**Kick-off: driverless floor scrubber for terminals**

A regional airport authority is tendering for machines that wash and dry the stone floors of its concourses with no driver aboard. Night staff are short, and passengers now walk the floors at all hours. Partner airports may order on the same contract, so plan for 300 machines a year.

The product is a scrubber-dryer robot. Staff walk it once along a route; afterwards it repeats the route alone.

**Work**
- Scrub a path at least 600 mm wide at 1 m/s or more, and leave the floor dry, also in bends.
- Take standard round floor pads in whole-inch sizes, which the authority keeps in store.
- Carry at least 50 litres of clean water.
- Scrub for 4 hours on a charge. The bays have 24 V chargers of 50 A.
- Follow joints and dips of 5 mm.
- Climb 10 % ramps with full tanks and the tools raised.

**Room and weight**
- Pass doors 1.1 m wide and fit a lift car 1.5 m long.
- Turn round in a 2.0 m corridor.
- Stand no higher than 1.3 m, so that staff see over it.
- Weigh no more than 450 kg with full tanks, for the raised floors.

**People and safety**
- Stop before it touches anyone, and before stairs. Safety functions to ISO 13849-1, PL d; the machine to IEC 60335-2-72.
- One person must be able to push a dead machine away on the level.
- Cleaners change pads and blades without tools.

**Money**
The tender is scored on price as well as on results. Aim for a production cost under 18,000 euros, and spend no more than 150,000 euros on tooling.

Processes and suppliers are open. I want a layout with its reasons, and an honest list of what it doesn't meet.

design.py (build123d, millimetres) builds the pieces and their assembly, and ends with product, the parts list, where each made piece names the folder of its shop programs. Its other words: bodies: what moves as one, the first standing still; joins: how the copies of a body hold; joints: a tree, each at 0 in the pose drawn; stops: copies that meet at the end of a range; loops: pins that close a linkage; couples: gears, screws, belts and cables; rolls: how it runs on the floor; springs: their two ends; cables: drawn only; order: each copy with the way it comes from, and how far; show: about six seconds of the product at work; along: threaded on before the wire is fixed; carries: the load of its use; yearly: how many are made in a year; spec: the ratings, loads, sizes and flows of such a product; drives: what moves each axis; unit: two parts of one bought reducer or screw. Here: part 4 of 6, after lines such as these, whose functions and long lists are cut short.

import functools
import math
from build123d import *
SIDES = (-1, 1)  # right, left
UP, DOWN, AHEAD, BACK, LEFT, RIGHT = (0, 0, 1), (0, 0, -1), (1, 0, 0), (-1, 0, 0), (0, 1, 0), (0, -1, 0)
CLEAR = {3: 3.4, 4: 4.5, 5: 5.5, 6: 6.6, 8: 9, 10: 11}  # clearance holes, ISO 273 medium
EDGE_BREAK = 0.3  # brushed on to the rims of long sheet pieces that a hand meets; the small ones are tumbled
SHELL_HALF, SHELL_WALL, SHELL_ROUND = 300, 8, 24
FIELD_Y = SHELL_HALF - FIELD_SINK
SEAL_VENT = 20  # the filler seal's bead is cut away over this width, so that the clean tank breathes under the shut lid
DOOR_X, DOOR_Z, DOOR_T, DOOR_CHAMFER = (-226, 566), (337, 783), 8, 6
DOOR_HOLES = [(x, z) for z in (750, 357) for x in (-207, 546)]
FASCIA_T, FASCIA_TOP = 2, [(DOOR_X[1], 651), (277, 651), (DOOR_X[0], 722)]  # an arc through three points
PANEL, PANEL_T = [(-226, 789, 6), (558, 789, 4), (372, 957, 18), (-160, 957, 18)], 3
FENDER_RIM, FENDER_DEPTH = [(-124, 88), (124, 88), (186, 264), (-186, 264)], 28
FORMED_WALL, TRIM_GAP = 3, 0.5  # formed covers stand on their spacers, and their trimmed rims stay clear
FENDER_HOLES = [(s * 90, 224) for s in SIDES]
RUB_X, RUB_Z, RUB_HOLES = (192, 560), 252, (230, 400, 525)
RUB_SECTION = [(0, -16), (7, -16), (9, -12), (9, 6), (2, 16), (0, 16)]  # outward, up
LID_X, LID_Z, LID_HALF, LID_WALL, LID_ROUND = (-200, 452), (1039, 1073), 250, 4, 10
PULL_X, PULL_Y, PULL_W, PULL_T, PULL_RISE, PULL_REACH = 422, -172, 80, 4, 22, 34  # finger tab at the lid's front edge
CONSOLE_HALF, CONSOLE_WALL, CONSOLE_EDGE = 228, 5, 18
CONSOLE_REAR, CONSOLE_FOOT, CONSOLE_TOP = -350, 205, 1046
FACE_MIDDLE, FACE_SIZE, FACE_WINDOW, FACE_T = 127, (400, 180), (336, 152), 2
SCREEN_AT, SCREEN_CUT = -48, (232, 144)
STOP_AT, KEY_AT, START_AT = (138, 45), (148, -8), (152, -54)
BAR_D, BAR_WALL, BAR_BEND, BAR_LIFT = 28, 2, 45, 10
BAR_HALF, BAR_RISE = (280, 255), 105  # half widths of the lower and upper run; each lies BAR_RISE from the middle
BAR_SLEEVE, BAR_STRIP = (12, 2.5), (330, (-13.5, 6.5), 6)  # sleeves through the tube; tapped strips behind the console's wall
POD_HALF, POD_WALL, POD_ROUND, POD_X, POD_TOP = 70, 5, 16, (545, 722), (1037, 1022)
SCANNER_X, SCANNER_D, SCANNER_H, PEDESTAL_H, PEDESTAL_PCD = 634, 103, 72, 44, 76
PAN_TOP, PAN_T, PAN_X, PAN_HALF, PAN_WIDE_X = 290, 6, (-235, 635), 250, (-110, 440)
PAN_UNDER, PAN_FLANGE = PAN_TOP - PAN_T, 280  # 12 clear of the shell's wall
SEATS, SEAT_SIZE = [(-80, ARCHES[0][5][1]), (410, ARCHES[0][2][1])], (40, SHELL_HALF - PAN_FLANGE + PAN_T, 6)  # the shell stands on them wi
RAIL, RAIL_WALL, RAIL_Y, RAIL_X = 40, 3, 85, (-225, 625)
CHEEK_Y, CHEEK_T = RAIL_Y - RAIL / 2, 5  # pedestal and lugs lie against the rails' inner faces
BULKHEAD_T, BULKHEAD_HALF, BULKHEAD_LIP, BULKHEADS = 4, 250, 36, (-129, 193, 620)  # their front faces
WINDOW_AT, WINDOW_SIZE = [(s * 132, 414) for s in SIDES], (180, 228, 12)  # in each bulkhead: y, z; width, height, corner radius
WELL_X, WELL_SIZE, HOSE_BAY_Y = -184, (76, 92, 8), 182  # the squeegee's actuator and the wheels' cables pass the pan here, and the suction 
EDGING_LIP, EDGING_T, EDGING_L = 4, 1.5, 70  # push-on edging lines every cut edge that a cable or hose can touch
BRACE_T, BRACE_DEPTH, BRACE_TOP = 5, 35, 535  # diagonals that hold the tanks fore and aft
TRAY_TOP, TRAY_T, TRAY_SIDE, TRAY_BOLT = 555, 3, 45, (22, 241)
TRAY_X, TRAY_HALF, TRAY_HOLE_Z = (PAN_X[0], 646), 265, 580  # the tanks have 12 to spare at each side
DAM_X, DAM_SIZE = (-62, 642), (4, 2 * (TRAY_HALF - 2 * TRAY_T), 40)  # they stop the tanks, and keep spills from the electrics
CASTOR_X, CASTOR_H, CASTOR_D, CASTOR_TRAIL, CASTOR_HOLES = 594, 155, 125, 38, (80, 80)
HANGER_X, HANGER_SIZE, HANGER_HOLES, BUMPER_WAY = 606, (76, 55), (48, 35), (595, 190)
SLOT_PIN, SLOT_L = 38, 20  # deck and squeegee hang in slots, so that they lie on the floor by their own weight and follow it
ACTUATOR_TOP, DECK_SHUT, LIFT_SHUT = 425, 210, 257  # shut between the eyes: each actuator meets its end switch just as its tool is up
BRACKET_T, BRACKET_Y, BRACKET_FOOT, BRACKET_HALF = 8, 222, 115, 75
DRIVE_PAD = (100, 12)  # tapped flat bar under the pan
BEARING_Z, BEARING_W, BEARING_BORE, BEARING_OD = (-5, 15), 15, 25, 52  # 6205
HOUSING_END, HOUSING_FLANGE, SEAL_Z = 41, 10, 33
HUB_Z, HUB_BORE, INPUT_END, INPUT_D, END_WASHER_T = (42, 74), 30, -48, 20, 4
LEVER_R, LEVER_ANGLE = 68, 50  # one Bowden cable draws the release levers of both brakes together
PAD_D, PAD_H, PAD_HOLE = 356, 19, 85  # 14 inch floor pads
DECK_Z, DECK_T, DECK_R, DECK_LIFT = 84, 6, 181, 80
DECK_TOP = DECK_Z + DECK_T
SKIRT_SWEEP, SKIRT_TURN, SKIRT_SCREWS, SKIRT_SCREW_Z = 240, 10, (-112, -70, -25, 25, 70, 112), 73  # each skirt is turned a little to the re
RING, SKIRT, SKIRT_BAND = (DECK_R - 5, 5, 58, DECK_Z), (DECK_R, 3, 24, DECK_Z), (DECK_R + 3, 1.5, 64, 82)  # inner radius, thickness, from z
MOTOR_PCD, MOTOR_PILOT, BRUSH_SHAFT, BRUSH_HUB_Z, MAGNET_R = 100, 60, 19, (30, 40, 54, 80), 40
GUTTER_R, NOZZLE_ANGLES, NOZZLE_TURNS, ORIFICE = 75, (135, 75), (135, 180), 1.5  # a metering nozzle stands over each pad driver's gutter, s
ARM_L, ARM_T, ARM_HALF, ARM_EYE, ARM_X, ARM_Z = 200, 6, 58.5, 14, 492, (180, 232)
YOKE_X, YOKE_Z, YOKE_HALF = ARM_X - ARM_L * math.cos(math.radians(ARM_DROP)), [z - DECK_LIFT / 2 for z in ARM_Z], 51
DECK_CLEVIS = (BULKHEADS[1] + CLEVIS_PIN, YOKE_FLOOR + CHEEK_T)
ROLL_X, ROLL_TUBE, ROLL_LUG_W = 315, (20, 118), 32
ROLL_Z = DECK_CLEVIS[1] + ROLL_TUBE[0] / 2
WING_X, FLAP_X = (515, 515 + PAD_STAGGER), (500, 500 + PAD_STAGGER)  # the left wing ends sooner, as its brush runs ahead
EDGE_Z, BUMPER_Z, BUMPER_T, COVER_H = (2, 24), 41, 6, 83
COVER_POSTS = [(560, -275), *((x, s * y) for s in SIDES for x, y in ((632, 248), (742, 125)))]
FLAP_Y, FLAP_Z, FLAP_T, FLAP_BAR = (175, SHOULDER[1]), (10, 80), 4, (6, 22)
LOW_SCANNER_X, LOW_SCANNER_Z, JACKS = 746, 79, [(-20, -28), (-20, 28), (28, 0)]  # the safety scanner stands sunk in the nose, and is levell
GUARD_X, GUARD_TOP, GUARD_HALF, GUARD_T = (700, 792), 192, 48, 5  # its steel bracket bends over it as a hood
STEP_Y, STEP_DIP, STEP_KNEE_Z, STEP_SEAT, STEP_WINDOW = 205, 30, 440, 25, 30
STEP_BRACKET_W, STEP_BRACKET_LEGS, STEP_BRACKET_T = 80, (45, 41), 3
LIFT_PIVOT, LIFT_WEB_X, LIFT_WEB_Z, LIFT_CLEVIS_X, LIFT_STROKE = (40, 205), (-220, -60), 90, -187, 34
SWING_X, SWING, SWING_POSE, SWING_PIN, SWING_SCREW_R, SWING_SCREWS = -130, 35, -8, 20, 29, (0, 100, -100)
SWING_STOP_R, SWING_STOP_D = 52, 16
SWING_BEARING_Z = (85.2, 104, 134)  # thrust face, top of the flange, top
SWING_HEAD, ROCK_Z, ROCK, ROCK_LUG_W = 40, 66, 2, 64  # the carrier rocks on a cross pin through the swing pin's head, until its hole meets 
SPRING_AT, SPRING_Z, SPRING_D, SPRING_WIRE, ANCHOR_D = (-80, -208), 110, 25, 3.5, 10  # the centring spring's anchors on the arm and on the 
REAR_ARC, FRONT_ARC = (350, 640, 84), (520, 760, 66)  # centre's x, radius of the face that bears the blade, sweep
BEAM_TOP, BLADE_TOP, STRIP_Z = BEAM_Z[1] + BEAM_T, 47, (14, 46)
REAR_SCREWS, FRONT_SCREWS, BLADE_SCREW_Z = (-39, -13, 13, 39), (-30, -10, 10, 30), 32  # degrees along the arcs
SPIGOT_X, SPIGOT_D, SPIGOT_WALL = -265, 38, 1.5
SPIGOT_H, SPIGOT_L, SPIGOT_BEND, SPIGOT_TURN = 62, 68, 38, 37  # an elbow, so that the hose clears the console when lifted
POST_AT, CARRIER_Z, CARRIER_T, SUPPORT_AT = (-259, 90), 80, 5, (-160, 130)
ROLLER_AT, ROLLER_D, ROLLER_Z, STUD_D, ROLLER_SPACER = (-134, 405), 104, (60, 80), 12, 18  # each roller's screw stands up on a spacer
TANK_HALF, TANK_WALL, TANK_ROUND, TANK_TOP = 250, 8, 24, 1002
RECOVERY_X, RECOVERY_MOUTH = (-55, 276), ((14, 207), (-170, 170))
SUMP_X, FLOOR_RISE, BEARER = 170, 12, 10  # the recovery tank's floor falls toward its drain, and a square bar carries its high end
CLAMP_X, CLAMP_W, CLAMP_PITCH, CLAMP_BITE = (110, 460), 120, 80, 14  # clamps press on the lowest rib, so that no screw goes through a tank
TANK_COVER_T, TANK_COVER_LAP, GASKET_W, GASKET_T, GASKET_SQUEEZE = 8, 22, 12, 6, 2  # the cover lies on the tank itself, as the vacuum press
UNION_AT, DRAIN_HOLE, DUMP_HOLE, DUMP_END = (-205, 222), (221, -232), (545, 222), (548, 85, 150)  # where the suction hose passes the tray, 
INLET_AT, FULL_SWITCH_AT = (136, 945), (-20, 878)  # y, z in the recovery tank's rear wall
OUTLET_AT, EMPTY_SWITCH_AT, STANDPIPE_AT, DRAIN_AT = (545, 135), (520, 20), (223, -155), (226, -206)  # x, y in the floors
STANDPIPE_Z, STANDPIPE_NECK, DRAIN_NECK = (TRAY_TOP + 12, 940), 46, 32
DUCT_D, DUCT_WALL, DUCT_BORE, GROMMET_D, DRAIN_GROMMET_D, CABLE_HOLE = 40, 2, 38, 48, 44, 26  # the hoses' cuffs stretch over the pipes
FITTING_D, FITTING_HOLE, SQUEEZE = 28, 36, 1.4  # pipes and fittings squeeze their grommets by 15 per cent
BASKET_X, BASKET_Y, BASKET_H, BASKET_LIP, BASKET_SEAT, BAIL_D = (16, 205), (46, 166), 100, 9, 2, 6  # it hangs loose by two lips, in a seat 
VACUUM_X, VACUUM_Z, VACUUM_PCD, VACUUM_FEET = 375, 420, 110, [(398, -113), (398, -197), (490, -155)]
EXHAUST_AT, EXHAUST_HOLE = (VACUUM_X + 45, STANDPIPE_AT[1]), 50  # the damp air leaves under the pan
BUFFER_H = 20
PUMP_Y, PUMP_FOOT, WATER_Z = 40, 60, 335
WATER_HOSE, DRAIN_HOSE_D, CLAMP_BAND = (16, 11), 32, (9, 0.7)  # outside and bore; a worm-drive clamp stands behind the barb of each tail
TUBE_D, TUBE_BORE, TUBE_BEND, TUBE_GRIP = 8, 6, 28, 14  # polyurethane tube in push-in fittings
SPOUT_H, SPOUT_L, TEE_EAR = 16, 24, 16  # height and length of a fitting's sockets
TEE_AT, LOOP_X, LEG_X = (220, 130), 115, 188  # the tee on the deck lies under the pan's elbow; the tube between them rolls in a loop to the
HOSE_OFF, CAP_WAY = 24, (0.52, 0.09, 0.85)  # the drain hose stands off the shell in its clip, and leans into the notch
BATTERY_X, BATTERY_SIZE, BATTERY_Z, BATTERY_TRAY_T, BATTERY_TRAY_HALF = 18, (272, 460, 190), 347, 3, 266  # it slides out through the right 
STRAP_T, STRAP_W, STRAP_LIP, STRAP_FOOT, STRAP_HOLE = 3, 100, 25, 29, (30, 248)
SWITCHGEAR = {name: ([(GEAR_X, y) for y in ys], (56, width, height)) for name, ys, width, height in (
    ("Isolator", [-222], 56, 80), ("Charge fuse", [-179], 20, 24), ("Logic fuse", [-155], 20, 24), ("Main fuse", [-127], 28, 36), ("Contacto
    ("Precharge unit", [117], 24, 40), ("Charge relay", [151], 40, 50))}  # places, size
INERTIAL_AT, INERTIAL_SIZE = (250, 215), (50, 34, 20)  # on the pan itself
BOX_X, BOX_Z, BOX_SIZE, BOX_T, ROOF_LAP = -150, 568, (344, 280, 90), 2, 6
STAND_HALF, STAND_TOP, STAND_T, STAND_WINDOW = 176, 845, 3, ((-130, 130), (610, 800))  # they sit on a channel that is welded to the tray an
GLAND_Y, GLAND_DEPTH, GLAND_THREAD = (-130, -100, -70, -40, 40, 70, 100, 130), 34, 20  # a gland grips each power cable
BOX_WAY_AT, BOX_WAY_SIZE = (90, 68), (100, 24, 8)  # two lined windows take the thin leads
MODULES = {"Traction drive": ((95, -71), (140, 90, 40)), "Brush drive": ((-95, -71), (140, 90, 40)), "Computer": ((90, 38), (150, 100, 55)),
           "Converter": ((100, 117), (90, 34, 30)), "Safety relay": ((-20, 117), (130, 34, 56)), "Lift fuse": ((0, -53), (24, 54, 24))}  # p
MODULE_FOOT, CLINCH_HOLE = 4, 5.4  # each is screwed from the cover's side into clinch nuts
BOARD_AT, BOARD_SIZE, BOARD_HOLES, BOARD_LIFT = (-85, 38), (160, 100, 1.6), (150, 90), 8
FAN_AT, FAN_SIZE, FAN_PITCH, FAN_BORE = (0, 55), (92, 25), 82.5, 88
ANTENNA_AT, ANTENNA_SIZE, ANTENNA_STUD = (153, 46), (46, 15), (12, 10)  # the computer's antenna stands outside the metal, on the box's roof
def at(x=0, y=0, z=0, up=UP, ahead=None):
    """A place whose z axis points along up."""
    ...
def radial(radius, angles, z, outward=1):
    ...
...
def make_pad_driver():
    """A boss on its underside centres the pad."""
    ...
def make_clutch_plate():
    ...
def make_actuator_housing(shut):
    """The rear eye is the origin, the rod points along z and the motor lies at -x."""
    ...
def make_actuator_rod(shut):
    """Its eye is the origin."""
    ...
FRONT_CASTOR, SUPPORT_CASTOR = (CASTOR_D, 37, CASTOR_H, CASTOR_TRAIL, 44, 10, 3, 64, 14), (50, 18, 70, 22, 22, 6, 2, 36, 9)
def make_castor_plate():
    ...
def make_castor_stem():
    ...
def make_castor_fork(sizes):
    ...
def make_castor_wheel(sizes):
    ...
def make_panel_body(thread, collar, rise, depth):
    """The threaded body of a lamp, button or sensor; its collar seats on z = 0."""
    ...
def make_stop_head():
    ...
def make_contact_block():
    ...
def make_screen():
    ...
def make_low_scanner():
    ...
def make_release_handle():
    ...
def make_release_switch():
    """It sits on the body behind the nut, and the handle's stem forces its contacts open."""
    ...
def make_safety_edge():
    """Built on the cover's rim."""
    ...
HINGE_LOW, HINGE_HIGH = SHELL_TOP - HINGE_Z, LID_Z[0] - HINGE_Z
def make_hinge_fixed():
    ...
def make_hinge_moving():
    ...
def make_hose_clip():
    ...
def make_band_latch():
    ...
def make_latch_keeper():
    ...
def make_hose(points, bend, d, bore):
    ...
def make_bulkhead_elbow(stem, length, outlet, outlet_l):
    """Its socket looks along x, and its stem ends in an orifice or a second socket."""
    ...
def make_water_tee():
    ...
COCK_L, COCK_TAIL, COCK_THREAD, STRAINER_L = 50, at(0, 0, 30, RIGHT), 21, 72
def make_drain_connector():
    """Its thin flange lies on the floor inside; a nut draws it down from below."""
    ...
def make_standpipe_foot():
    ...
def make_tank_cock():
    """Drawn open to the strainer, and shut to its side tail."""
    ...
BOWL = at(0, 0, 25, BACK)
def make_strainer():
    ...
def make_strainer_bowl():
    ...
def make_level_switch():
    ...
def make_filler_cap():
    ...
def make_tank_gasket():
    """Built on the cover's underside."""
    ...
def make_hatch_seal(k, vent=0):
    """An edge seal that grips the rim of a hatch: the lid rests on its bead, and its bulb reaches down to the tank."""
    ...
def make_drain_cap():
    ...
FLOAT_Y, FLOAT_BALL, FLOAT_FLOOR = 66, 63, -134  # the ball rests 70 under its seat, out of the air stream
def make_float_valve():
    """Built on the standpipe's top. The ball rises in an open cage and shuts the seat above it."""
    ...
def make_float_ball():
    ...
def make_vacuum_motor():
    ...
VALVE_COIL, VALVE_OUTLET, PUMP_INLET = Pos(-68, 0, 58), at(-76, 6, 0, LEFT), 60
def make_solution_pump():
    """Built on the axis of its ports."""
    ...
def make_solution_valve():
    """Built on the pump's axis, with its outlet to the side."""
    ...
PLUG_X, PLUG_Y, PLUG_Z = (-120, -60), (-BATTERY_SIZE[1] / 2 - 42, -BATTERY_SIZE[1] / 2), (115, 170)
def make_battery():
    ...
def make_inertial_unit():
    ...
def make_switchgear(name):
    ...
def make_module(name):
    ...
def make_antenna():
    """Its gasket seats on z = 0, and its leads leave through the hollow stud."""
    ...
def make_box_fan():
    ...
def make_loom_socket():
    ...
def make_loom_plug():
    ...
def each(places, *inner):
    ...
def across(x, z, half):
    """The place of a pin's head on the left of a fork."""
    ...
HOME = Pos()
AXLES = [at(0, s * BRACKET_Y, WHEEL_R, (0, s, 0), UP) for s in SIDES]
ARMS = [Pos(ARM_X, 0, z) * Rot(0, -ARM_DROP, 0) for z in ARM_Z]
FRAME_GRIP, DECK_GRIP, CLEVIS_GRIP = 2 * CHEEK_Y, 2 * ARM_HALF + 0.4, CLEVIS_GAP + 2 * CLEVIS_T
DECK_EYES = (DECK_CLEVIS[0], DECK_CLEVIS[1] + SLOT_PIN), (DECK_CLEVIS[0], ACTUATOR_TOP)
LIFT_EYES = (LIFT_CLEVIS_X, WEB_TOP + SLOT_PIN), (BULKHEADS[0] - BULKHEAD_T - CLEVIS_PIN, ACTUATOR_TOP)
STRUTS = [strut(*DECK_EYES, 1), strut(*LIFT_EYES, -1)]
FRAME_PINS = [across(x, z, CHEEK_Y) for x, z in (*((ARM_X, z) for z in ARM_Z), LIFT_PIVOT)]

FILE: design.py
DECK_PINS = [across(YOKE_X, z, DECK_GRIP / 2) for z in YOKE_Z]
CLEVIS_PINS = [across(x, z, CLEVIS_GRIP / 2) for x, z in (DECK_EYES[1], LIFT_EYES[1], DECK_EYES[0], LIFT_EYES[0])]
CASTOR = Pos(CASTOR_X, 0, CASTOR_H)
SWING_SEATS = each([Pos(SWING_X, 0, SWING_BEARING_Z[1])], *SWING_BOLTS)
SUPPORTS = [SQUEEGEE * Pos(SUPPORT_AT[0], s * SUPPORT_AT[1], SUPPORT_CASTOR[2]) for s in SIDES]
ROLLERS = [SQUEEGEE * Pos(ROLLER_AT[0], s * ROLLER_AT[1], BEAM_TOP) for s in SIDES]
POSTS = [SQUEEGEE * Pos(POST_AT[0], s * POST_AT[1], BEAM_TOP) for s in SIDES]
SPIGOT = SQUEEGEE * Pos(SPIGOT_X, 0, BEAM_TOP) * Rot(0, 0, SPIGOT_TURN)
REAR, FRONT = SQUEEGEE * REAR_CENTRE, SQUEEGEE * FRONT_CENTRE
COVER = Pos(0, 0, BUMPER_Z + BUMPER_T)
PANEL_FRONT = FACE * Pos(0, 0, FACE_T)
STOP, KEY, START, SCREEN = (PANEL_FRONT * Pos(*p) for p in (STOP_AT, KEY_AT, START_AT, (SCREEN_AT, 0)))
PUMP = at(OUTLET_AT[0], PUMP_Y, WATER_Z, ahead=LEFT)
PAN_ELBOW, TEE = at(*TEE_AT, PAN_UNDER, DOWN, BACK), Pos(*TEE_AT, DECK_TOP)
LOW_SCANNER = Pos(LOW_SCANNER_X, 0, LOW_SCANNER_Z)
UNION, DRAIN_PASS = at(*UNION_AT, TRAY_TOP), at(*DRAIN_HOLE, PAN_TOP)
FLOAT = Pos(*STANDPIPE_AT, STANDPIPE_Z[1]) * Rot(0, 0, 90)
FLAPS = [Pos(x, s * sum(FLAP_Y) / 2) for s, x in zip(SIDES, FLAP_X)]
BOX_FLOOR = BOX * Pos(0, 0, BOX_T)
STUB_L, STUB_OUT = 105, 38
STRAINER = OUTLET * Pos(0, 0, COCK_L)
TANK_COVER = Pos(0, 0, TANK_TOP + GASKET_T - GASKET_SQUEEZE)
BATTERY = Pos(BATTERY_X, 0, BATTERY_Z)
BRAKES = [axle * Rot(0, 0, s * LEVER_ANGLE) for s, axle in zip(SIDES, AXLES)]
ROLL_PIN, ROCK_PIN = at(ROLL_X + ROLL_GRIP / 2, 0, ROLL_Z, AHEAD), SQUEEGEE * at(-ROCK_GRIP / 2, 0, ROCK_Z, BACK)

# The centring spring pulls 85 N in the middle and 260 N at the swing's stops
ARM_ANCHOR, CARRIER_ANCHOR = Pos(SWING_X + SPRING_AT[0], 0, WEB_TOP), SQUEEGEE * Pos(SPRING_AT[1], 0, CARRIER_TOP)
SPRING_HOOKS = [Vector(anchor.position.X, anchor.position.Y, SPRING_Z) for anchor in (ARM_ANCHOR, CARRIER_ANCHOR)]
SPRING_WAY = (SPRING_HOOKS[1] - SPRING_HOOKS[0]).normalized()
SPRING = Location(Plane(SPRING_HOOKS[0] + SPRING_WAY * ANCHOR_D / 2, z_dir=SPRING_WAY))
SPRING_L, SPRING_FREE, SPRING_COILS = (SPRING_HOOKS[1] - SPRING_HOOKS[0]).length - ANCHOR_D, 106, 19

UPRIGHT = (HOSE_CLIP * Pos(0, 0, HOSE_OFF)).position
HOSE_LOOP_Z, HOSE_KNEE = 183, Vector(UPRIGHT.X, UPRIGHT.Y, 862)
CAP_AXIS = Vector(CAP_WAY).normalized()
DRAIN_LANE, DRAIN_Z = -170, 215  # under the pan, over the right wheel's gearbox
DRAIN_HOSE = ((*DRAIN_AT, TRAY_TOP - 20), (*DRAIN_AT, 470), (*DRAIN_HOLE, 380), (*DRAIN_HOLE, DRAIN_Z), (120, DRAIN_LANE, DRAIN_Z), (-90, DRAIN_LANE, DRAIN_Z), (-190, DRAIN_LANE, HOSE_LOOP_Z),
              (-312, DRAIN_LANE, HOSE_LOOP_Z), (UPRIGHT.X, UPRIGHT.Y, HOSE_LOOP_Z), tuple(HOSE_KNEE), tuple(HOSE_KNEE + CAP_AXIS * 61))
SUCTION_HOSE = ((RECOVERY_X[0] - 10, *INLET_AT), (-140, *INLET_AT), (*UNION_AT, 880), (*UNION_AT, TRAY_TOP + 8))
VACUUM_HOSE = ((*STANDPIPE_AT, TRAY_TOP - 16), (*STANDPIPE_AT, VACUUM_Z), (VACUUM_X - 12, STANDPIPE_AT[1], VACUUM_Z))
FEED_HOSE = ((*OUTLET_AT, TRAY_TOP - COCK_L - STRAINER_L + 20), (*OUTLET_AT, WATER_Z), (OUTLET_AT[0], PUMP_Y + PUMP_INLET - 20, WATER_Z))
DUMP_Z = TRAY_TOP - COCK_TAIL.position.Z
DUMP_HOSE = ((OUTLET_AT[0], OUTLET_AT[1] + 25, DUMP_Z), (*DUMP_HOLE, DUMP_Z), (*DUMP_HOLE, 210), (*DUMP_END[:2], 210), DUMP_END)
VALVE_SPOUT = (PUMP * VALVE_OUTLET * Pos(0, 0, SPOUT_L - TUBE_GRIP)).position
VALVE_TUBE = (tuple(VALVE_SPOUT), (380, VALVE_SPOUT.Y, WATER_Z), (*TEE_AT, WATER_Z), (*TEE_AT, PAN_TOP))


def leg_tube(side):
    """From the tee to a nozzle, flat on the deck. Both legs are equally long; the right one passes behind the yoke."""
    (x, y), z = TEE_AT, DECK_TOP + SPOUT_H
    end = (NOZZLES[side] * Pos(SPOUT_L - TUBE_GRIP, 0, SPOUT_H)).position
    corners = [(x, end.Y)] if side else [(x, y - 45), (LEG_X, y - 80), (LEG_X, end.Y + end.X - LEG_X)]
    return ((x, y + SIDES[side] * (SPOUT_L - TUBE_GRIP), z), *((*corner, z) for corner in corners), tuple(end))


def castor_axle(sizes):
    return at(-sizes[3], 0, sizes[0] / 2 - sizes[2], (0, 1, 0))


def key_seat(middle, floor):
    return at(floor, 0, middle, AHEAD, UP)


def clip_seats(pins, grip):
    return lifted(pins, pin_groove(grip)[1] + 0.15)


PINS = {"Frame pin": (FRAME_PINS, FRAME_GRIP), "Deck pin": (DECK_PINS, DECK_GRIP), "Clevis pin": (CLEVIS_PINS, CLEVIS_GRIP), "Roll pin": ([ROLL_PIN], ROLL_GRIP), "Rock pin": ([ROCK_PIN], ROCK_GRIP)}
# Screws that hold plastic trim, and the seats of their washers
TRIM_SEATS = {"Cover screw": [COVER * Pos(*p, COVER_H) for p in COVER_POSTS], "Door screw": outside(DOOR_HOLES[:2], FIELD_Y + DOOR_T), "Panel screw": lifted(PANEL_INSERTS, PANEL_T),
              "Rail screw": lifted(RUB_INSERTS, RUB_SECTION[2][0])}
INNER_SEATS = lifted(CONSOLE_SEATS, CONSOLE_WALL) + lifted(POD_INSERTS, SHELL_WALL)
BAND_SEATS = {"Lower door screw": outside(DOOR_HOLES[2:], FIELD_Y + DOOR_T), "Band screw": lifted(BAND_INSERTS, FASCIA_T)}


def arm_bushes(arm):
    return [arm * at(x, s * y, 0, (0, s * looks, 0)) for x, y, looks in ((0, ARM_HALF, 1), (-ARM_L, ARM_HALF - ARM_T, -1)) for s in SIDES]


AT = {
    # Frame
    "Frame rail": [Pos(0, s * RAIL_Y, PAN_UNDER - RAIL / 2) for s in SIDES],
    "Bulkhead": [at(x) for x in BULKHEADS],
    "Frame brace": [Pos(0, s * (BULKHEAD_HALF - BRACE_T / 2)) for s in SIDES],
    "Shell seat": [Pos(x, s * (SHELL_HALF - SEAT_SIZE[1] / 2), z - SEAT_SIZE[2] / 2) for s in SIDES for x, z in SEATS],
    "Arm lug": [Pos(x, y, LIFT_PIVOT[1]) for x, y in ARM_LUGS],
    "Bumper hanger": [at(HANGER_X, s * (RAIL_Y + RAIL / 2), ahead=(s, 0, 0)) for s in SIDES],
    "Clevis": [at(BULKHEADS[1], 0, ACTUATOR_TOP, AHEAD, UP), at(BULKHEADS[0] - BULKHEAD_T, 0, ACTUATOR_TOP, BACK, UP)],
    "Step sensor bracket": [Pos(0, s * STEP_Y) for s in SIDES],
    "Slotted clevis": [at(DECK_CLEVIS[0], 0, DECK_CLEVIS[1]), at(LIFT_CLEVIS_X, 0, WEB_TOP)],
    "Drive pad": [at(0, s * (BRACKET_Y - DRIVE_PAD[0] / 2), PAN_UNDER - DRIVE_PAD[1] / 2, ahead=(s, 0, 0)) for s in SIDES],
    "Weld nut": flipped(CASTOR_BOLTS, -CHEEK_T) + flipped(HANGER_BOLTS, -BUMPER_T - CHEEK_T),
    "Small weld nut": flipped(TRAY_BOLTS, -TRAY_T - BULKHEAD_T) + flipped(STRAP_BOLTS, -BATTERY_TRAY_T) + flipped(CLAMP_BOLTS + STAY_BOLTS, -TRAY_T),
    "Tank dam": [Pos(x, 0, TRAY_TOP + DAM_SIZE[2] / 2) for x in DAM_X],
    "Castor bolt": lifted(CASTOR_BOLTS, 3),
    "Tray bolt": TRAY_BOLTS,
    # Traction
    "Drive bracket": [at(0, s * BRACKET_Y, ahead=(s, 0, 0)) for s in SIDES],
    "Bracket bolt": lifted(DRIVE_BOLTS, 1.6),
    "Bracket washer": DRIVE_BOLTS,
    "Housing bolt": each(AXLES, *lifted(DRIVE_SCREWS, HOUSING_FLANGE)),
    "Bearing outer ring": each(AXLES, *(Pos(0, 0, z) for z in BEARING_Z)),
    "Bearing inner ring": each(AXLES, *(Pos(0, 0, z) for z in BEARING_Z)),
    "Inner spacer": lifted(AXLES, BEARING_Z[0] + BEARING_W),
    "Outer spacer": lifted(AXLES, BEARING_Z[0] + BEARING_W),
    "Housing circlip": lifted(AXLES, CLIP_Z),
    "Axle circlip": lifted(AXLES, BEARING_Z[0] - 1.2),
    "Axle seal": lifted(AXLES, SEAL_Z),
    "Input key": each(AXLES, key_seat(*AXLE_KEYS[0][2:])),
    "Wheel key": each(AXLES, *(Rot(0, 0, turn) * key_seat(*AXLE_KEYS[1][2:]) for turn in KEY_TURNS[1])),
    "End washer": lifted(AXLES, HUB_Z[1]),
    "Wheel bolt": lifted(AXLES, HUB_Z[1] + END_WASHER_T),
    **dict.fromkeys(("Bearing housing", "Axle", "Wheel hub", "Tyre", "Wheel gearbox", "Gearbox output", "Wheel motor stator", "Wheel motor rotor", "Wheel encoder"), AXLES),
    "Wheel brake": BRAKES,
    # Deck and lifts
    **dict.fromkeys(("Brush motor", "Brush shaft", "Brush hub", "Pad driver", "Clutch plate", "Floor pad"), BRUSH_AXES),
    **dict.fromkeys(("Skirt ring", "Deck skirt", "Skirt band"), SKIRT_AXES),
    "Skirt screw": each(SKIRT_AXES, *radial(SKIRT_BAND[0] + SKIRT_BAND[1], SKIRT_SCREWS, SKIRT_SCREW_Z)),
    "Motor bolt": MOTOR_BOLTS,
    "Nozzle": NOZZLES,
    "Nozzle nut": flipped(NOZZLES, -DECK_T),
    "Tee screw": lifted([TEE_BOLT], 4),
    "Brush key": each(BRUSH_AXES, key_seat(BRUSH_KEY_Z, BRUSH_SHAFT / 2 - 3.5)),
    "Hub washer": flipped(BRUSH_AXES, BRUSH_HUB_SEAT),
    "Hub bolt": flipped(BRUSH_AXES, BRUSH_HUB_SEAT - 4),
    "Hub magnet": each(BRUSH_AXES, *lifted(MAGNETS, -5)),
    "Drive pin": each(BRUSH_AXES, *lifted(DRIVE_PINS, -14)),
    "Deck arm": ARMS,
    "Yoke cheek": [Pos(0, s * (YOKE_HALF - CHEEK_T / 2)) for s in SIDES],
    "Roll lug": [Pos(x, y, DECK_TOP) for x, y in ROLL_LUGS],
    "Arm bush": [*arm_bushes(ARMS[0]), *arm_bushes(ARMS[1]), *outside([LIFT_PIVOT], ARM_HALF), *(at(ROLL_X + s * ROLL_TUBE[1] / 2, 0, ROLL_Z, (s, 0, 0)) for s in SIDES)],
    **{name: places for name, (places, _) in PINS.items()},
    "Pin clip": [seat for places, grip in PINS.values() for seat in clip_seats(places, grip)],
    # Squeegee
    "Rock lug": flipped([SQUEEGEE * Pos(x, 0, CARRIER_Z) for x in ROCK_LUGS]),
    "Swing washer": SWING_SEATS,
    "Swing bolt": lifted(SWING_SEATS, 1.6),
    **dict.fromkeys(("Support stem", "Support fork"), SUPPORTS),
    "Support wheel": each(SUPPORTS, castor_axle(SUPPORT_CASTOR)),
    "Support nut": each(SUPPORTS, *(Pos(0, 0, z - SUPPORT_CASTOR[2]) for z in (CARRIER_Z - 5, CARRIER_Z + CARRIER_T))),
    "Beam post": POSTS,
    "Star knob": lifted(POSTS, POST_H + CARRIER_T),
    "Roller stud": ROLLERS,
    "Tip roller": lifted(ROLLERS, ROLLER_Z[0] - BEAM_TOP),
    "Roller washer": lifted(ROLLERS, STUD_H),
    "Roller spacer": lifted(ROLLERS, STUD_H + 1.6),
    "Roller screw": lifted(ROLLERS, STUD_H + 1.6 + ROLLER_SPACER),
    "Blade peg": each([REAR], *radial(REAR_ARC[1], REAR_SCREWS, BLADE_SCREW_Z)),
    "Blade screw": each([FRONT], *radial(FRONT_BAND[0], FRONT_SCREWS, BLADE_SCREW_Z, -1)),
    # Bumper
    "Bumper bolt": HANGER_BOLTS,
    "Cover standoff": [COVER * Pos(*p) for p in COVER_POSTS],
    "Guard bolt": GUARD_BOLTS,
    "Low scanner screw": flipped(JACK_SEATS, -GUARD_T - BUMPER_T),
    "Jack nut": JACK_SEATS + flipped(JACK_SEATS, -GUARD_T),
    "Step sensor": STEP_SEATS,
    "Step sensor nut": flipped(STEP_SEATS, -STEP_BRACKET_T),
    "Cliff sensor": CLIFF_SEATS,
    "Cliff nut": flipped(CLIFF_SEATS, -BUMPER_T),
    "Debris flap": FLAPS,
    "Flap bar": each(FLAPS, Pos(-FLAP_T, 0)),
    "Flap screw": lifted(FLAP_BOLTS, FLAP_T + FLAP_BAR[0]),
    # Water and air
    "Tank clamp": [at(x, s * TRAY_HALF, ahead=(s, 0, 0)) for s in SIDES for x in CLAMP_X],
    "Tank screw": lifted(CLAMP_BOLTS, TRAY_T),
    "Fitting grommet": [FULL_SWITCH, EMPTY_SWITCH, OUTLET],
    "Hose stub": lifted([INLET, UNION], STUB_OUT - STUB_L),
    "Level switch": [FULL_SWITCH, EMPTY_SWITCH],
    "Hose clamp": [at(*OUTLET_AT, FEED_HOSE[0][2] - 6, UP, BACK), PUMP * at(PUMP_INLET - 14, 0, 0, AHEAD, UP), at(OUTLET_AT[0], DUMP_HOSE[0][1] + 6, DUMP_Z, LEFT, DOWN)],
    "Buffer": VACUUM_BUFFERS + BOX_BUFFERS,
    "Pan buffer screw": flipped(VACUUM_BUFFERS, -PAN_T),
    "Buffer screw": lifted(VACUUM_BUFFERS, BUFFER_H + 3) + flipped(BOX_BUFFERS, -STAND_T),
    "Box foot screw": each([BOX], *BOX_FOOT_SEATS),
    "Vacuum screw": flipped(each([VACUUM], *VACUUM_BOLTS), -3),

    "Ear screw": lifted(GEAR_BOLTS + PUMP_BOLTS + INERTIAL_BOLTS, 5),
    # Electrics
    "Battery strap": [BATTERY * Rot(0, 0, turn) for turn in (180, 0)],
    "Strap bolt": lifted(STRAP_BOLTS, STRAP_T),
    "Cable grommet": [Pos(x, y, PAN_TOP) for x, y in CABLE_WAYS],
    "Window edging": [at(x, y, z, AHEAD) for x in BULKHEADS[:2] for y, z in WINDOW_AT],
    "Box edging": each([BOX], *BOX_WAYS),
    "Cable gland": each([BOX], *GLAND_SEATS),
    "Gland nut": flipped(each([BOX], *GLAND_SEATS), -BOX_T),
    **{name: [Pos(x, y, PAN_TOP) for x, y in places] for name, (places, _) in SWITCHGEAR.items()},
    **{name: [BOX_FLOOR * Pos(u, v)] for name, ((u, v), _) in MODULES.items()},
    "Clinch nut": flipped(each([BOX], *MODULE_SCREWS)),
    "Module screw": lifted(each([BOX_FLOOR], *MODULE_SCREWS), MODULE_FOOT),
    "Board standoff": each([BOX_FLOOR], *BOARD_POSTS),
    "Board screw": flipped(each([BOX], *BOARD_POSTS)) + lifted(each([BOX_FLOOR], *BOARD_POSTS), BOARD_LIFT + BOARD_SIZE[2]),
    "Box standoff": each([BOX_FLOOR], *COVER_POSTS_AT),
    "Box screw": flipped(each([BOX], *COVER_POSTS_AT)) + lifted(each([BOX], *COVER_POSTS_AT), BOX_FRONT),
    "Fan screw": flipped(each([BOX], *FAN_SCREWS), BOX_FRONT - BOX_T),
    **dict.fromkeys(("Loom socket", "Loom plug"), each([BOX], *LOOM_SEATS)),
    "Loom nut": flipped(each([BOX], *LOOM_SEATS), -BOX_T),
    "Antenna": [BOX * ANTENNA_SEAT],
    "Antenna nut": flipped([BOX * ANTENNA_SEAT], -2 * BOX_T),
    # Body
    "Stay spacer": STAY_BOLTS,
    "Stay screw": STAY_SEATS,
    "Shell insert": SHELL_DRILLING[0][0],
    "Console insert": CONSOLE_DRILLING[0][0],
    "Pod insert": POD_DRILLING[0][0],
    "Lid insert": LID_DRILLING[0][0],
    "Shell washer": INNER_SEATS + flipped(HINGE_SEATS, -SHELL_WALL),
    "Inner screw": lifted(INNER_SEATS, 1.6),
    **dict.fromkeys(("Hinge fixed leaf", "Hinge moving leaf"), HINGES),
    "Hinge screw": flipped(HINGE_SEATS, -SHELL_WALL - 1.6),
    "Lid screw": lifted(LID_INSERTS, HINGE_HIGH - HINGE_LOW - 0.3) + lifted(PULL_INSERTS, PULL_T),
    "Side fascia": [Pos(0, s * (FIELD_Y + DOOR_T + FASCIA_T / 2)) for s in SIDES],
    "Upper panel": [Pos(0, s * (FIELD_Y + PANEL_T / 2)) for s in SIDES],
    "Trim washer": sum(TRIM_SEATS.values(), []),
    "Band washer": sum(BAND_SEATS.values(), []),
    **{name: lifted(seats, 1.6) for name, seats in (TRIM_SEATS | BAND_SEATS).items()},
    "Fender": [at(0, s * SHELL_HALF, 0, (0, s, 0), (-s, 0, 0)) for s in SIDES],
    "Fender spacer": outside(FENDER_HOLES, PAN_FLANGE),
    "Fender screw": lifted(FENDER_SEATS, FENDER_DEPTH),
    "Face screw": lifted(FACE_INSERTS, FACE_T),
    "Bar sleeve": BAR_SEATS,
    "Bar strip": [FACE * Rot(0, 0, turn) * Pos(0, BAR_RISE, -CONSOLE_WALL) for turn in (180, 0)],
    "Bar screw": lifted(BAR_SEATS, BAR_LIFT + BAR_D),
    "Fitting screw": lifted(SOCKET_INSERTS + CAMERA_INSERTS, 6),
    "Clip screw": lifted([HOSE_CLIP], 4),
    **dict.fromkeys(("Lamp body", "Lamp lens"), LAMP_SEATS),
    "Lamp nut": flipped(LAMP_SEATS, -CONSOLE_WALL),
    "Sonar": SONAR_SEATS,
    "Sonar nut": flipped(SONAR_SEATS, -SHELL_WALL),
    "Pedestal screw": lifted(PEDESTAL_INSERTS, PEDESTAL_H - PEDESTAL_SEAT),
    "Scanner set screw": lifted(each([SCANNER_SEAT], *PEDESTAL_LOCKS), 16 + 28.95 - 50),
}
# Every screw is bought with a locking patch (DIN 267-28). Those whose heads bear on plastics are tightened to 1 N m only.
SCREWS = {
    "Castor bolt": ("ISO4762", 8, 16), "Tray bolt": ("ISO7380", 6, 14), "Bracket bolt": ("ISO4762", 8, 20), "Housing bolt": ("ISO4762", 8, 30), "Wheel bolt": ("ISO7380", 8, 20),
    "Skirt screw": ("ISO7380", 5, 10), "Motor bolt": ("ISO4762", 8, 16), "Hub bolt": ("ISO4762", 8, 20), "Swing bolt": ("ISO4762", 6, 16),
    "Roller screw": ("ISO4762", 6, 30), "Bumper bolt": ("ISO4762", 8, 20), "Cover screw": ("ISO7380", 6, 12), "Low scanner screw": ("ISO4026", 6, 45),
    "Flap screw": ("ISO7380", 6, 16), "Tank screw": ("ISO7380", 6, 12), "Pan buffer screw": ("ISO4762", 6, 12), "Buffer screw": ("ISO7380", 6, 10), "Box foot screw": ("ISO7380", 6, 8), "Vacuum screw": ("ISO4762", 6, 12),
    "Ear screw": ("ISO4762", 6, 10), "Strap bolt": ("ISO4762", 6, 12), "Module screw": ("ISO7380", 4, 8), "Board screw": ("ISO7380", 3, 5), "Box screw": ("ISO7380", 4, 8), "Fan screw": ("ISO7380", 4, 10),
    "Inner screw": ("ISO7380", 6, 25), "Hinge screw": ("ISO7380", 6, 14), "Lid screw": ("ISO10642", 6, 16), "Door screw": ("ISO7380", 6, 25), "Lower door screw": ("ISO7380", 6, 25),
    "Panel screw": ("ISO7380", 6, 20), "Fender screw": ("ISO7380", 6, 55), "Rail screw": ("ISO7380", 6, 25), "Stay screw": ("ISO10642", 6, 35), "Face screw": ("ISO7380", 6, 16),
    "Bar screw": ("ISO7380", 6, 50), "Band screw": ("ISO7380", 6, 16), "Fitting screw": ("ISO7380", 6, 20), "Clip screw": ("ISO7380", 6, 20), "Pedestal screw": ("ISO4762", 6, 50),
    "Scanner set screw": ("ISO4026", 6, 16), "Guard bolt": ("ISO4762", 6, 12), "Tee screw": ("ISO7380", 6, 10),
}


def placed(name, piece=None):
    """Every copy of a piece; a screw is known by its name."""
    return [place * (piece or make_screw(*SCREWS[name])) for place in AT[name]]


def behind(place, wall):
    """The place of a nut behind a panel."""
    return flipped([place], -wall)[0]


if __name__ == "__main__":
    assembly = Compound(children=[
        HOME * make_base_pan(),  # Base pan-1
        *placed("Frame rail", make_frame_rail()),  # Frame rail
        *placed("Bulkhead", make_bulkhead()),  # Bulkhead
        *placed("Frame brace", make_frame_brace()),  # Frame brace
        *placed("Shell seat", make_bar(*SEAT_SIZE)),  # Shell seat
        HOME * make_castor_pedestal(),  # Castor pedestal-1
        *placed("Arm lug", make_arm_lug()),  # Arm lug
        *placed("Bumper hanger", make_bumper_hanger()),  # Bumper hanger
        *placed("Clevis", make_clevis()),  # Clevis
        *placed("Step sensor bracket", make_step_bracket()),  # Step sensor bracket
        *placed("Slotted clevis", make_clevis(SLOT_PIN, SLOT_L)),  # Slotted clevis
        *placed("Drive pad", make_drive_pad()),  # Drive pad
        *placed("Weld nut", make_weld_nut(8, 14, 6.5)),  # Weld nut
        *placed("Small weld nut", make_weld_nut(6, 10, 5)),  # Small weld nut
        HOME * make_battery_tray(),  # Battery tray-1
        HOME * make_tank_tray(),  # Tank tray-1
        *placed("Tank dam", make_bar(*DAM_SIZE)),  # Tank dam
        Pos(BEARER_X, 0, TRAY_TOP + BEARER / 2) * make_bar(*BEARER_SIZE),  # Tank bearer-1
        HOME * make_box_stand(),  # Box stand-1
        CASTOR * make_castor_plate(),  # Castor plate-1
        CASTOR * make_castor_fork(FRONT_CASTOR),  # Castor fork-1
        CASTOR * castor_axle(FRONT_CASTOR) * make_castor_wheel(FRONT_CASTOR),  # Castor wheel-1
        *placed("Castor bolt"),  # Castor bolt
        *placed("Tray bolt"),  # Tray bolt
        *placed("Drive bracket", make_drive_bracket()),  # Drive bracket
        *placed("Bearing housing", make_bearing_housing()),  # Bearing housing
        *placed("Axle", make_axle()),  # Axle
        *placed("Wheel hub", make_wheel_hub()),  # Wheel hub
        *placed("Tyre", make_tyre()),  # Tyre
        *placed("Inner spacer", make_turned(*INNER_SPACER)),  # Inner spacer
        *placed("Outer spacer", make_turned(*OUTER_SPACER)),  # Outer spacer
        *placed("End washer", make_end_washer()),  # End washer
        *placed("Bearing outer ring", make_ring(34.2, BEARING_OD, BEARING_W)),  # Bearing outer ring
        *placed("Bearing inner ring", make_ring(BEARING_BORE, 33.6, BEARING_W)),  # Bearing inner ring
        *placed("Housing circlip", make_clip(46, HOUSING_GROOVE[0], 2, 7.6)),  # Housing circlip
        *placed("Axle circlip", make_shaft_circlip(AXLE_GROOVE[0], 3, 4.4, 4.2)),  # Axle circlip
        *placed("Axle seal", make_ring(SEAL_SEAT, BEARING_OD, 7)),  # Axle seal
        *placed("Input key", make_key(6, 6, AXLE_KEYS[0][1])),  # Input key
        *placed("Wheel key", make_key(8, 7, AXLE_KEYS[1][1])),  # Wheel key
        *placed("Wheel gearbox", make_wheel_gearbox()),  # Wheel gearbox
        *placed("Gearbox output", make_gearbox_output()),  # Gearbox output
        *placed("Wheel motor stator", make_wheel_stator()),  # Wheel motor stator
        *placed("Wheel motor rotor", make_wheel_rotor()),  # Wheel motor rotor
        *placed("Wheel brake", make_wheel_brake()),  # Wheel brake
        *placed("Wheel encoder", make_wheel_encoder()),  # Wheel encoder
        *placed("Bracket washer", make_ring(8.4, 16, 1.6)),  # Bracket washer
        *placed("Bracket bolt"),  # Bracket bolt
        *placed("Housing bolt"),  # Housing bolt
        *placed("Wheel bolt"),  # Wheel bolt
        HOME * make_deck_plate(),  # Deck plate-1
        *placed("Skirt ring", make_skirt_strip(RING, 5)),  # Skirt ring
        *placed("Deck skirt", make_skirt_strip(SKIRT, CLEAR[5])),  # Deck skirt
        *placed("Skirt band", make_skirt_strip(SKIRT_BAND, CLEAR[5], EDGE_BREAK)),  # Skirt band
        HOME * make_deck_yoke(),  # Deck yoke-1
        *placed("Yoke cheek", make_yoke_cheek()),  # Yoke cheek
        *placed("Roll lug", make_roll_lug()),  # Roll lug
        at(ROLL_X - ROLL_TUBE[1] / 2, 0, ROLL_Z, AHEAD) * make_turned(*ROLL_TUBE_PROFILE),  # Roll tube-1
        *placed("Deck arm", make_deck_arm()),  # Deck arm
        *placed("Brush hub", make_brush_hub()),  # Brush hub
        *placed("Brush motor", make_brush_motor()),  # Brush motor
        *placed("Brush shaft", make_brush_shaft()),  # Brush shaft
        *placed("Brush key", make_key(6, 6, 25)),  # Brush key
        *placed("Hub washer", make_ring(8.4, 23, 4)),  # Hub washer
        *placed("Hub magnet", make_ring(0, 20, 5)),  # Hub magnet
        *placed("Drive pin", make_turned((0, 0), (3.2, 0), (4, 0.8), (4, 19.2), (3.2, 20), (0, 20))),  # Drive pin
        *placed("Pad driver", make_pad_driver()),  # Pad driver
        *placed("Clutch plate", make_clutch_plate()),  # Clutch plate
        *placed("Floor pad", make_ring(PAD_HOLE, PAD_D, PAD_H)),  # Floor pad
        *placed("Nozzle", make_bulkhead_elbow(12, 13, ORIFICE, 3)),  # Nozzle
        *placed("Nozzle nut", make_nut(12, 17, 5)),  # Nozzle nut
        TEE * make_water_tee(),  # Water tee-1
        HOME * make_hose(leg_tube(0), TUBE_BEND, TUBE_D, TUBE_BORE),  # Right leg tube-1
        HOME * make_hose(leg_tube(1), TUBE_BEND, TUBE_D, TUBE_BORE),  # Left leg tube-1
        *placed("Tee screw"),  # Tee screw
        *placed("Skirt screw"),  # Skirt screw
        *placed("Motor bolt"),  # Motor bolt
        *placed("Hub bolt"),  # Hub bolt
        *placed("Arm bush", make_bush()),  # Arm bush
        *placed("Frame pin", make_pin(FRAME_GRIP)),  # Frame pin
        *placed("Deck pin", make_pin(DECK_GRIP)),  # Deck pin
        *placed("Clevis pin", make_pin(CLEVIS_GRIP)),  # Clevis pin
        *placed("Roll pin", make_pin(ROLL_GRIP)),  # Roll pin
        *placed("Rock pin", make_pin(ROCK_GRIP)),  # Rock pin
        *placed("Pin clip", make_clip(PIN_GROOVE[0], 16, 1, 6.5)),  # Pin clip
        STRUTS[0][0] * make_actuator_housing(DECK_SHUT),  # Actuator housing-1
        STRUTS[0][1] * make_actuator_rod(DECK_SHUT),  # Actuator rod-1
        STRUTS[1][0] * make_actuator_housing(LIFT_SHUT),  # Squeegee actuator housing-1
        STRUTS[1][1] * make_actuator_rod(LIFT_SHUT),  # Squeegee actuator rod-1
        HOME * make_lift_arm(),  # Lift arm-1
        Pos(SWING_X, 0) * make_swing_bearing(),  # Swing bearing-1
        SQUEEGEE * make_swing_pin(),  # Swing pin-1
        SQUEEGEE * Pos(0, 0, SWING_GROOVE[1] + 0.05) * make_shaft_circlip(SWING_GROOVE[0], 2.6, 4, 3.6),  # Swing circlip-1
        SQUEEGEE * make_carrier(),  # Carrier-1
        *placed("Rock lug", make_rock_lug()),  # Rock lug
        ARM_ANCHOR * make_spring_anchor(SPRING_Z - WEB_TOP),  # Arm anchor-1
        CARRIER_ANCHOR * make_spring_anchor(SPRING_Z - CARRIER_TOP),  # Carrier anchor-1
        SPRING * make_tube(SPRING_D, SPRING_WIRE, SPRING_L),  # Centring spring-1
        *placed("Swing washer", make_ring(6.4, 18, 1.6)),  # Swing washer
        *placed("Swing bolt"),  # Swing bolt
        Pos(SWING_X + SWING_STOP_R, 0) * make_turned(*SWING_STOP_PROFILE),  # Swing stop-1
        *placed("Support stem", make_castor_stem()),  # Support stem
        *placed("Support fork", make_castor_fork(SUPPORT_CASTOR)),  # Support fork
        *placed("Support wheel", make_castor_wheel(SUPPORT_CASTOR)),  # Support wheel
        *placed("Support nut", make_nut(10, 16, 5)),  # Support nut
        SQUEEGEE * make_beam_top(),  # Beam top-1
        REAR * make_beam_strip(REAR_WALL, edge=EDGE_BREAK),  # Rear wall-1
        FRONT * make_beam_strip(FRONT_WALL, edge=EDGE_BREAK),  # Front wall-1
        REAR * make_beam_strip(REAR_BLADE),  # Rear blade-1
        FRONT * make_beam_strip(FRONT_BLADE, NOTCHES),  # Front blade-1
        REAR * make_beam_strip(LONG_BAND, toward=1, edge=EDGE_BREAK),  # Long band-1
        REAR * make_beam_strip(SHORT_BAND, toward=-1),  # Short band-1
        FRONT * make_beam_strip(FRONT_BAND, edge=EDGE_BREAK),  # Front band-1
        REAR * make_band_latch(),  # Band latch-1
        REAR * make_latch_keeper(),  # Latch keeper-1
        SPIGOT * make_hose(((0, 0, 0), (0, 0, SPIGOT_H), (SPIGOT_L, 0, SPIGOT_H)), SPIGOT_BEND, SPIGOT_D, SPIGOT_D - 2 * SPIGOT_WALL),  # Spigot-1
        *placed("Beam post", make_beam_post()),  # Beam post
        *placed("Star knob", make_star_knob()),  # Star knob
        *placed("Roller stud", make_roller_stud()),  # Roller stud
        *placed("Tip roller", make_turned(*ROLLER_PROFILE)),  # Tip roller
        *placed("Roller washer", make_ring(6.4, 18, 1.6)),  # Roller washer
        *placed("Roller spacer", make_ring(6.4, 12, ROLLER_SPACER)),  # Roller spacer
        *placed("Roller screw"),  # Roller screw
        *placed("Blade peg", make_blade_peg()),  # Blade peg
        *placed("Blade screw", make_thumb_screw()),  # Blade screw
        HOME * make_bumper_plate(),  # Bumper plate-1
        COVER * make_bumper_cover(),  # Bumper cover-1
        COVER * make_safety_edge(),  # Safety edge-1
        HOME * make_scanner_bracket(),  # Scanner bracket-1
        LOW_SCANNER * make_low_scanner(),  # Low scanner-1
        *placed("Jack nut", make_nut(6, 10, 5.2)),  # Jack nut
        *placed("Guard bolt"),  # Guard bolt
        *placed("Step sensor", make_panel_body(18, 24, 3, 40)),  # Step sensor
        *placed("Step sensor nut", make_nut(18, 24, 4)),  # Step sensor nut
        *placed("Cover standoff", make_cover_standoff()),  # Cover standoff
        *placed("Cliff sensor", make_panel_body(18, 24, 3, 40)),  # Cliff sensor
        *placed("Cliff nut", make_nut(18, 24, 4)),  # Cliff nut
        *placed("Debris flap", make_flap(FLAP_T, FLAP_Z[0])),  # Debris flap
        *placed("Flap bar", make_flap(FLAP_BAR[0], FLAP_Z[1] - FLAP_BAR[1])),  # Flap bar
        *placed("Bumper bolt"),  # Bumper bolt
        *placed("Cover screw"),  # Cover screw
        *placed("Low scanner screw"),  # Low scanner screw
        *placed("Flap screw"),  # Flap screw
        HOME * make_recovery_tank(),  # Recovery tank-1
        HOME * make_clean_tank(),  # Clean tank-1
        TANK_COVER * make_tank_cover(),  # Tank cover-1
        TANK_COVER * Pos(sum(RECOVERY_MOUTH[0]) / 2, 0, TANK_COVER_T) * make_cover_grip(),  # Cover grip-1
        TANK_COVER * make_tank_gasket(),  # Tank gasket-1
        HOME * make_debris_basket(),  # Debris basket-1
        BAIL * make_rod(BAIL_D, BASKET_Y[1] - BASKET_Y[0]),  # Basket bail-1
        STANDPIPE * make_standpipe_foot(),  # Standpipe foot-1
        STANDPIPE * make_ring(STANDPIPE_NECK, 58, 8),  # Standpipe nut-1
        Pos(*STANDPIPE_AT, STANDPIPE_Z[0]) * make_tube(DUCT_D, DUCT_WALL, STANDPIPE_Z[1] - STANDPIPE_Z[0]),  # Standpipe-1
        *placed("Hose stub", make_tube(DUCT_D, DUCT_WALL, STUB_L)),  # Hose stub
        *placed("Tank clamp", make_tank_clamp()),  # Tank clamp
        INLET * make_grommet(DUCT_D - SQUEEZE, TANK_WALL),  # Tank grommet-1
        *placed("Fitting grommet", make_grommet(FITTING_D - SQUEEZE, TANK_WALL, FITTING_HOLE)),  # Fitting grommet
        UNION * make_grommet(DUCT_D - SQUEEZE, TRAY_T),  # Union grommet-1
        DRAIN_PASS * make_grommet(DRAIN_HOSE_D - SQUEEZE, PAN_T, DRAIN_GROMMET_D),  # Drain grommet-1

        *placed("Cable grommet", make_grommet(16, PAN_T, CABLE_HOLE)),  # Cable grommet
        *placed("Window edging", make_edging_ring(WINDOW_SIZE, BULKHEAD_T)),  # Window edging
        Pos(WELL_X, 0, PAN_TOP) * make_edging_ring(WELL_SIZE, PAN_T),  # Well edging-1
        at(PAN_X[0] + EDGING_L / 2, HOSE_BAY_Y, PAN_TOP - PAN_T / 2, LEFT) * make_edging_strip(PAN_T),  # Pan edging-1
        at(BULKHEADS[0] - BULKHEAD_T / 2, -BULKHEAD_HALF, BATTERY_Z + sum(PLUG_Z) / 2, RIGHT, UP) * make_edging_strip(BULKHEAD_T),  # Bulkhead edging-1
        *placed("Level switch", make_level_switch()),  # Level switch
        FLOAT * make_float_valve(),  # Float valve-1
        FLOAT * Pos(0, FLOAT_Y, FLOAT_FLOOR + FLOAT_BALL / 2) * make_float_ball(),  # Float ball-1
        FILLER * make_filler_cap(),  # Filler cap-1
        OUTLET * make_tank_cock(),  # Tank cock-1
        STRAINER * make_strainer(),  # Strainer-1
        STRAINER * BOWL * make_strainer_bowl(),  # Strainer bowl-1
        DRAIN * make_drain_connector(),  # Drain connector-1
        DRAIN * make_ring(DRAIN_NECK, 42, 8),  # Drain nut-1
        HOME * make_hose(DRAIN_HOSE, 48, DRAIN_HOSE_D, 23.5),  # Drain hose-1
        Pos(*DRAIN_AT, DRAIN_HOSE[0][2] - 6) * make_hose_clamp(DRAIN_HOSE_D),  # Drain clamp-1
        at(*(HOSE_KNEE + CAP_AXIS * 45), CAP_WAY, CAP_AXIS.cross(Vector(UP))) * make_drain_cap(),  # Drain cap-1
        HOME * make_hose(SUCTION_HOSE, 80, 47, DUCT_BORE),  # Suction hose-1
        HOME * make_hose(VACUUM_HOSE, 75, 47, DUCT_BORE),  # Vacuum hose-1
        HOME * make_hose(FEED_HOSE, 35, *WATER_HOSE),  # Feed hose-1
        HOME * make_hose(DUMP_HOSE, 35, *WATER_HOSE),  # Dump hose-1
        *placed("Hose clamp", make_hose_clamp(WATER_HOSE[0])),  # Hose clamp
        HOME * make_hose(VALVE_TUBE, TUBE_BEND, TUBE_D, TUBE_BORE),  # Valve tube-1
        PAN_ELBOW * make_bulkhead_elbow(14, PAN_T + TUBE_GRIP, TUBE_D - 0.1, TUBE_GRIP),  # Pan elbow-1
        behind(PAN_ELBOW, PAN_T) * make_nut(14, 19, 5),  # Pan elbow nut-1
        Pos(*EXHAUST_AT, VACUUM_Z - 160) * make_ring(DUCT_BORE, 47, 86),  # Exhaust hose-1
        HOME * make_vacuum_bracket(),  # Vacuum bracket-1
        VACUUM * make_vacuum_motor(),  # Vacuum motor-1
        PUMP * make_solution_pump(),  # Solution pump-1
        PUMP * make_solution_valve(),  # Solution valve-1
        *placed("Buffer", make_buffer()),  # Buffer
        *placed("Tank screw"),  # Tank screw
        *placed("Pan buffer screw"),  # Pan buffer screw
        *placed("Buffer screw"),  # Buffer screw
        *placed("Vacuum screw"),  # Vacuum screw
        *placed("Ear screw"),  # Ear screw
        BATTERY * make_battery(),  # Battery-1
        *placed("Battery strap", make_battery_strap()),  # Battery strap
        *placed("Contactor", make_switchgear("Contactor")),  # Contactor
        *placed("Main fuse", make_switchgear("Main fuse")),  # Main fuse
        *placed("Logic fuse", make_switchgear("Logic fuse")),  # Logic fuse
        *placed("Isolator", make_switchgear("Isolator")),  # Isolator
        *placed("Precharge unit", make_switchgear("Precharge unit")),  # Precharge unit
        *placed("Charge fuse", make_switchgear("Charge fuse")),  # Charge fuse
        *placed("Charge relay", make_switchgear("Charge relay")),  # Charge relay
        BOX * make_electronics_box(),  # Electronics box-1
        BOX * make_box_cover(),  # Box cover-1
        BOX * make_box_roof(),  # Box roof-1
        BOX * Pos(*FAN_AT, BOX_FRONT) * make_box_fan(),  # Box fan-1
        *placed("Loom socket", make_loom_socket()),  # Loom socket
        *placed("Loom nut", make_ring(22, 29, 4)),  # Loom nut
        *placed("Loom plug", make_loom_plug()),  # Loom plug
        BOX_FLOOR * Pos(*BOARD_AT, BOARD_LIFT) * make_controller_board(),  # Controller board-1
        *placed("Traction drive", make_module("Traction drive")),  # Traction drive
        *placed("Brush drive", make_module("Brush drive")),  # Brush drive
        *placed("Computer", make_module("Computer")),  # Computer
        *placed("Antenna", make_antenna()),  # Antenna
        *placed("Antenna nut", make_nut(ANTENNA_STUD[0], 17, 4)),  # Antenna nut
        *placed("Converter", make_module("Converter")),  # Converter
        *placed("Safety relay", make_module("Safety relay")),  # Safety relay
        *placed("Lift fuse", make_module("Lift fuse")),  # Lift fuse
        Pos(*INERTIAL_AT, PAN_TOP) * make_inertial_unit(),  # Inertial unit-1
        *placed("Clinch nut", make_clinch_nut()),  # Clinch nut
        *placed("Cable gland", make_cable_gland()),  # Cable gland
        *placed("Gland nut", make_nut(GLAND_THREAD, 24, 5)),  # Gland nut
        *placed("Box edging", make_edging_ring(BOX_WAY_SIZE, BOX_T)),  # Box edging
        *placed("Board standoff", make_nut(3, 5.5, BOARD_LIFT)),  # Board standoff
        *placed("Strap bolt"),  # Strap bolt
        *placed("Module screw"),  # Module screw
        *placed("Board screw"),  # Board screw
        *placed("Box standoff", make_box_standoff()),  # Box standoff
        *placed("Fan screw"),  # Fan screw
        *placed("Box screw"),  # Box screw
        *placed("Box foot screw"),  # Box foot screw
        HOME * make_shell(),  # Shell-1
        CONSOLE_ORIGIN * make_console(),  # Console-1
        HOME * make_lid(),  # Lid-1
        HOME * make_lid_pull(),  # Lid pull-1
        HOME * make_hatch_seal(0),  # Hatch seal-1
        HOME * make_hatch_seal(1, SEAL_VENT),  # Filler seal-1
        HOME * make_sensor_pod(),  # Sensor pod-1
        SCANNER_SEAT * make_scanner_pedestal(),  # Scanner pedestal-1
        Pos(0, -FIELD_Y) * make_side_door(-1),  # Right door-1
        Pos(0, FIELD_Y) * make_side_door(1),  # Left door-1
        *placed("Side fascia", make_side_fascia()),  # Side fascia
        *placed("Upper panel", make_upper_panel()),  # Upper panel
        *placed("Fender", make_fender()),  # Fender
        Pos(0, -SHELL_HALF, RUB_Z) * make_rub_rail(-1),  # Right rub rail-1
        Pos(0, SHELL_HALF, RUB_Z) * make_rub_rail(1),  # Left rub rail-1
        Pos(CONSOLE_REAR, 0) * make_rear_band(),  # Rear band-1
        FACE * make_face_plate(),  # Face plate-1
        FACE * Pos(0, 0, BAR_LIFT + BAR_D / 2) * make_handlebar(),  # Handlebar-1
        *placed("Shell insert", make_insert(SHELL_WALL)),  # Shell insert
        *placed("Console insert", make_insert(CONSOLE_WALL)),  # Console insert
        *placed("Pod insert", make_insert(POD_WALL)),  # Pod insert
        *placed("Lid insert", make_insert(LID_WALL)),  # Lid insert
        *placed("Hinge fixed leaf", make_hinge_fixed()),  # Hinge fixed leaf
        *placed("Hinge moving leaf", make_hinge_moving()),  # Hinge moving leaf
        *placed("Fender spacer", make_ring(6.4, 12, SHELL_HALF - PAN_FLANGE + FENDER_DEPTH - FORMED_WALL)),  # Fender spacer
        *placed("Stay spacer", make_ring(6.4, 20, FIELD_Y - SHELL_WALL - TRAY_HALF)),  # Stay spacer
        *placed("Bar sleeve", make_tube(*BAR_SLEEVE, BAR_LIFT + BAR_D)),  # Bar sleeve
        *placed("Bar strip", make_bar_strip()),  # Bar strip
        HOSE_CLIP * make_hose_clip(),  # Hose clip-1
        RELEASE_SEAT * make_panel_body(16, 26, 6, 28),  # Release body-1
        RELEASE_SEAT * make_release_handle(),  # Release handle-1
        RELEASE_SEAT * make_release_switch(),  # Release switch-1
        behind(RELEASE_SEAT, SHELL_WALL) * make_nut(16, 22, 5),  # Release nut-1
        SCREEN * make_screen(),  # Screen-1
        STOP * make_panel_body(22, 29.5, 11, 13),  # Stop body-1
        STOP * make_stop_head(),  # Stop head-1
        behind(STOP, FACE_T) * make_ring(22, 29, 6),  # Stop nut-1
        STOP * make_contact_block(),  # Stop contacts-1
        KEY * make_panel_body(22, 30, 9, 13),  # Key switch body-1
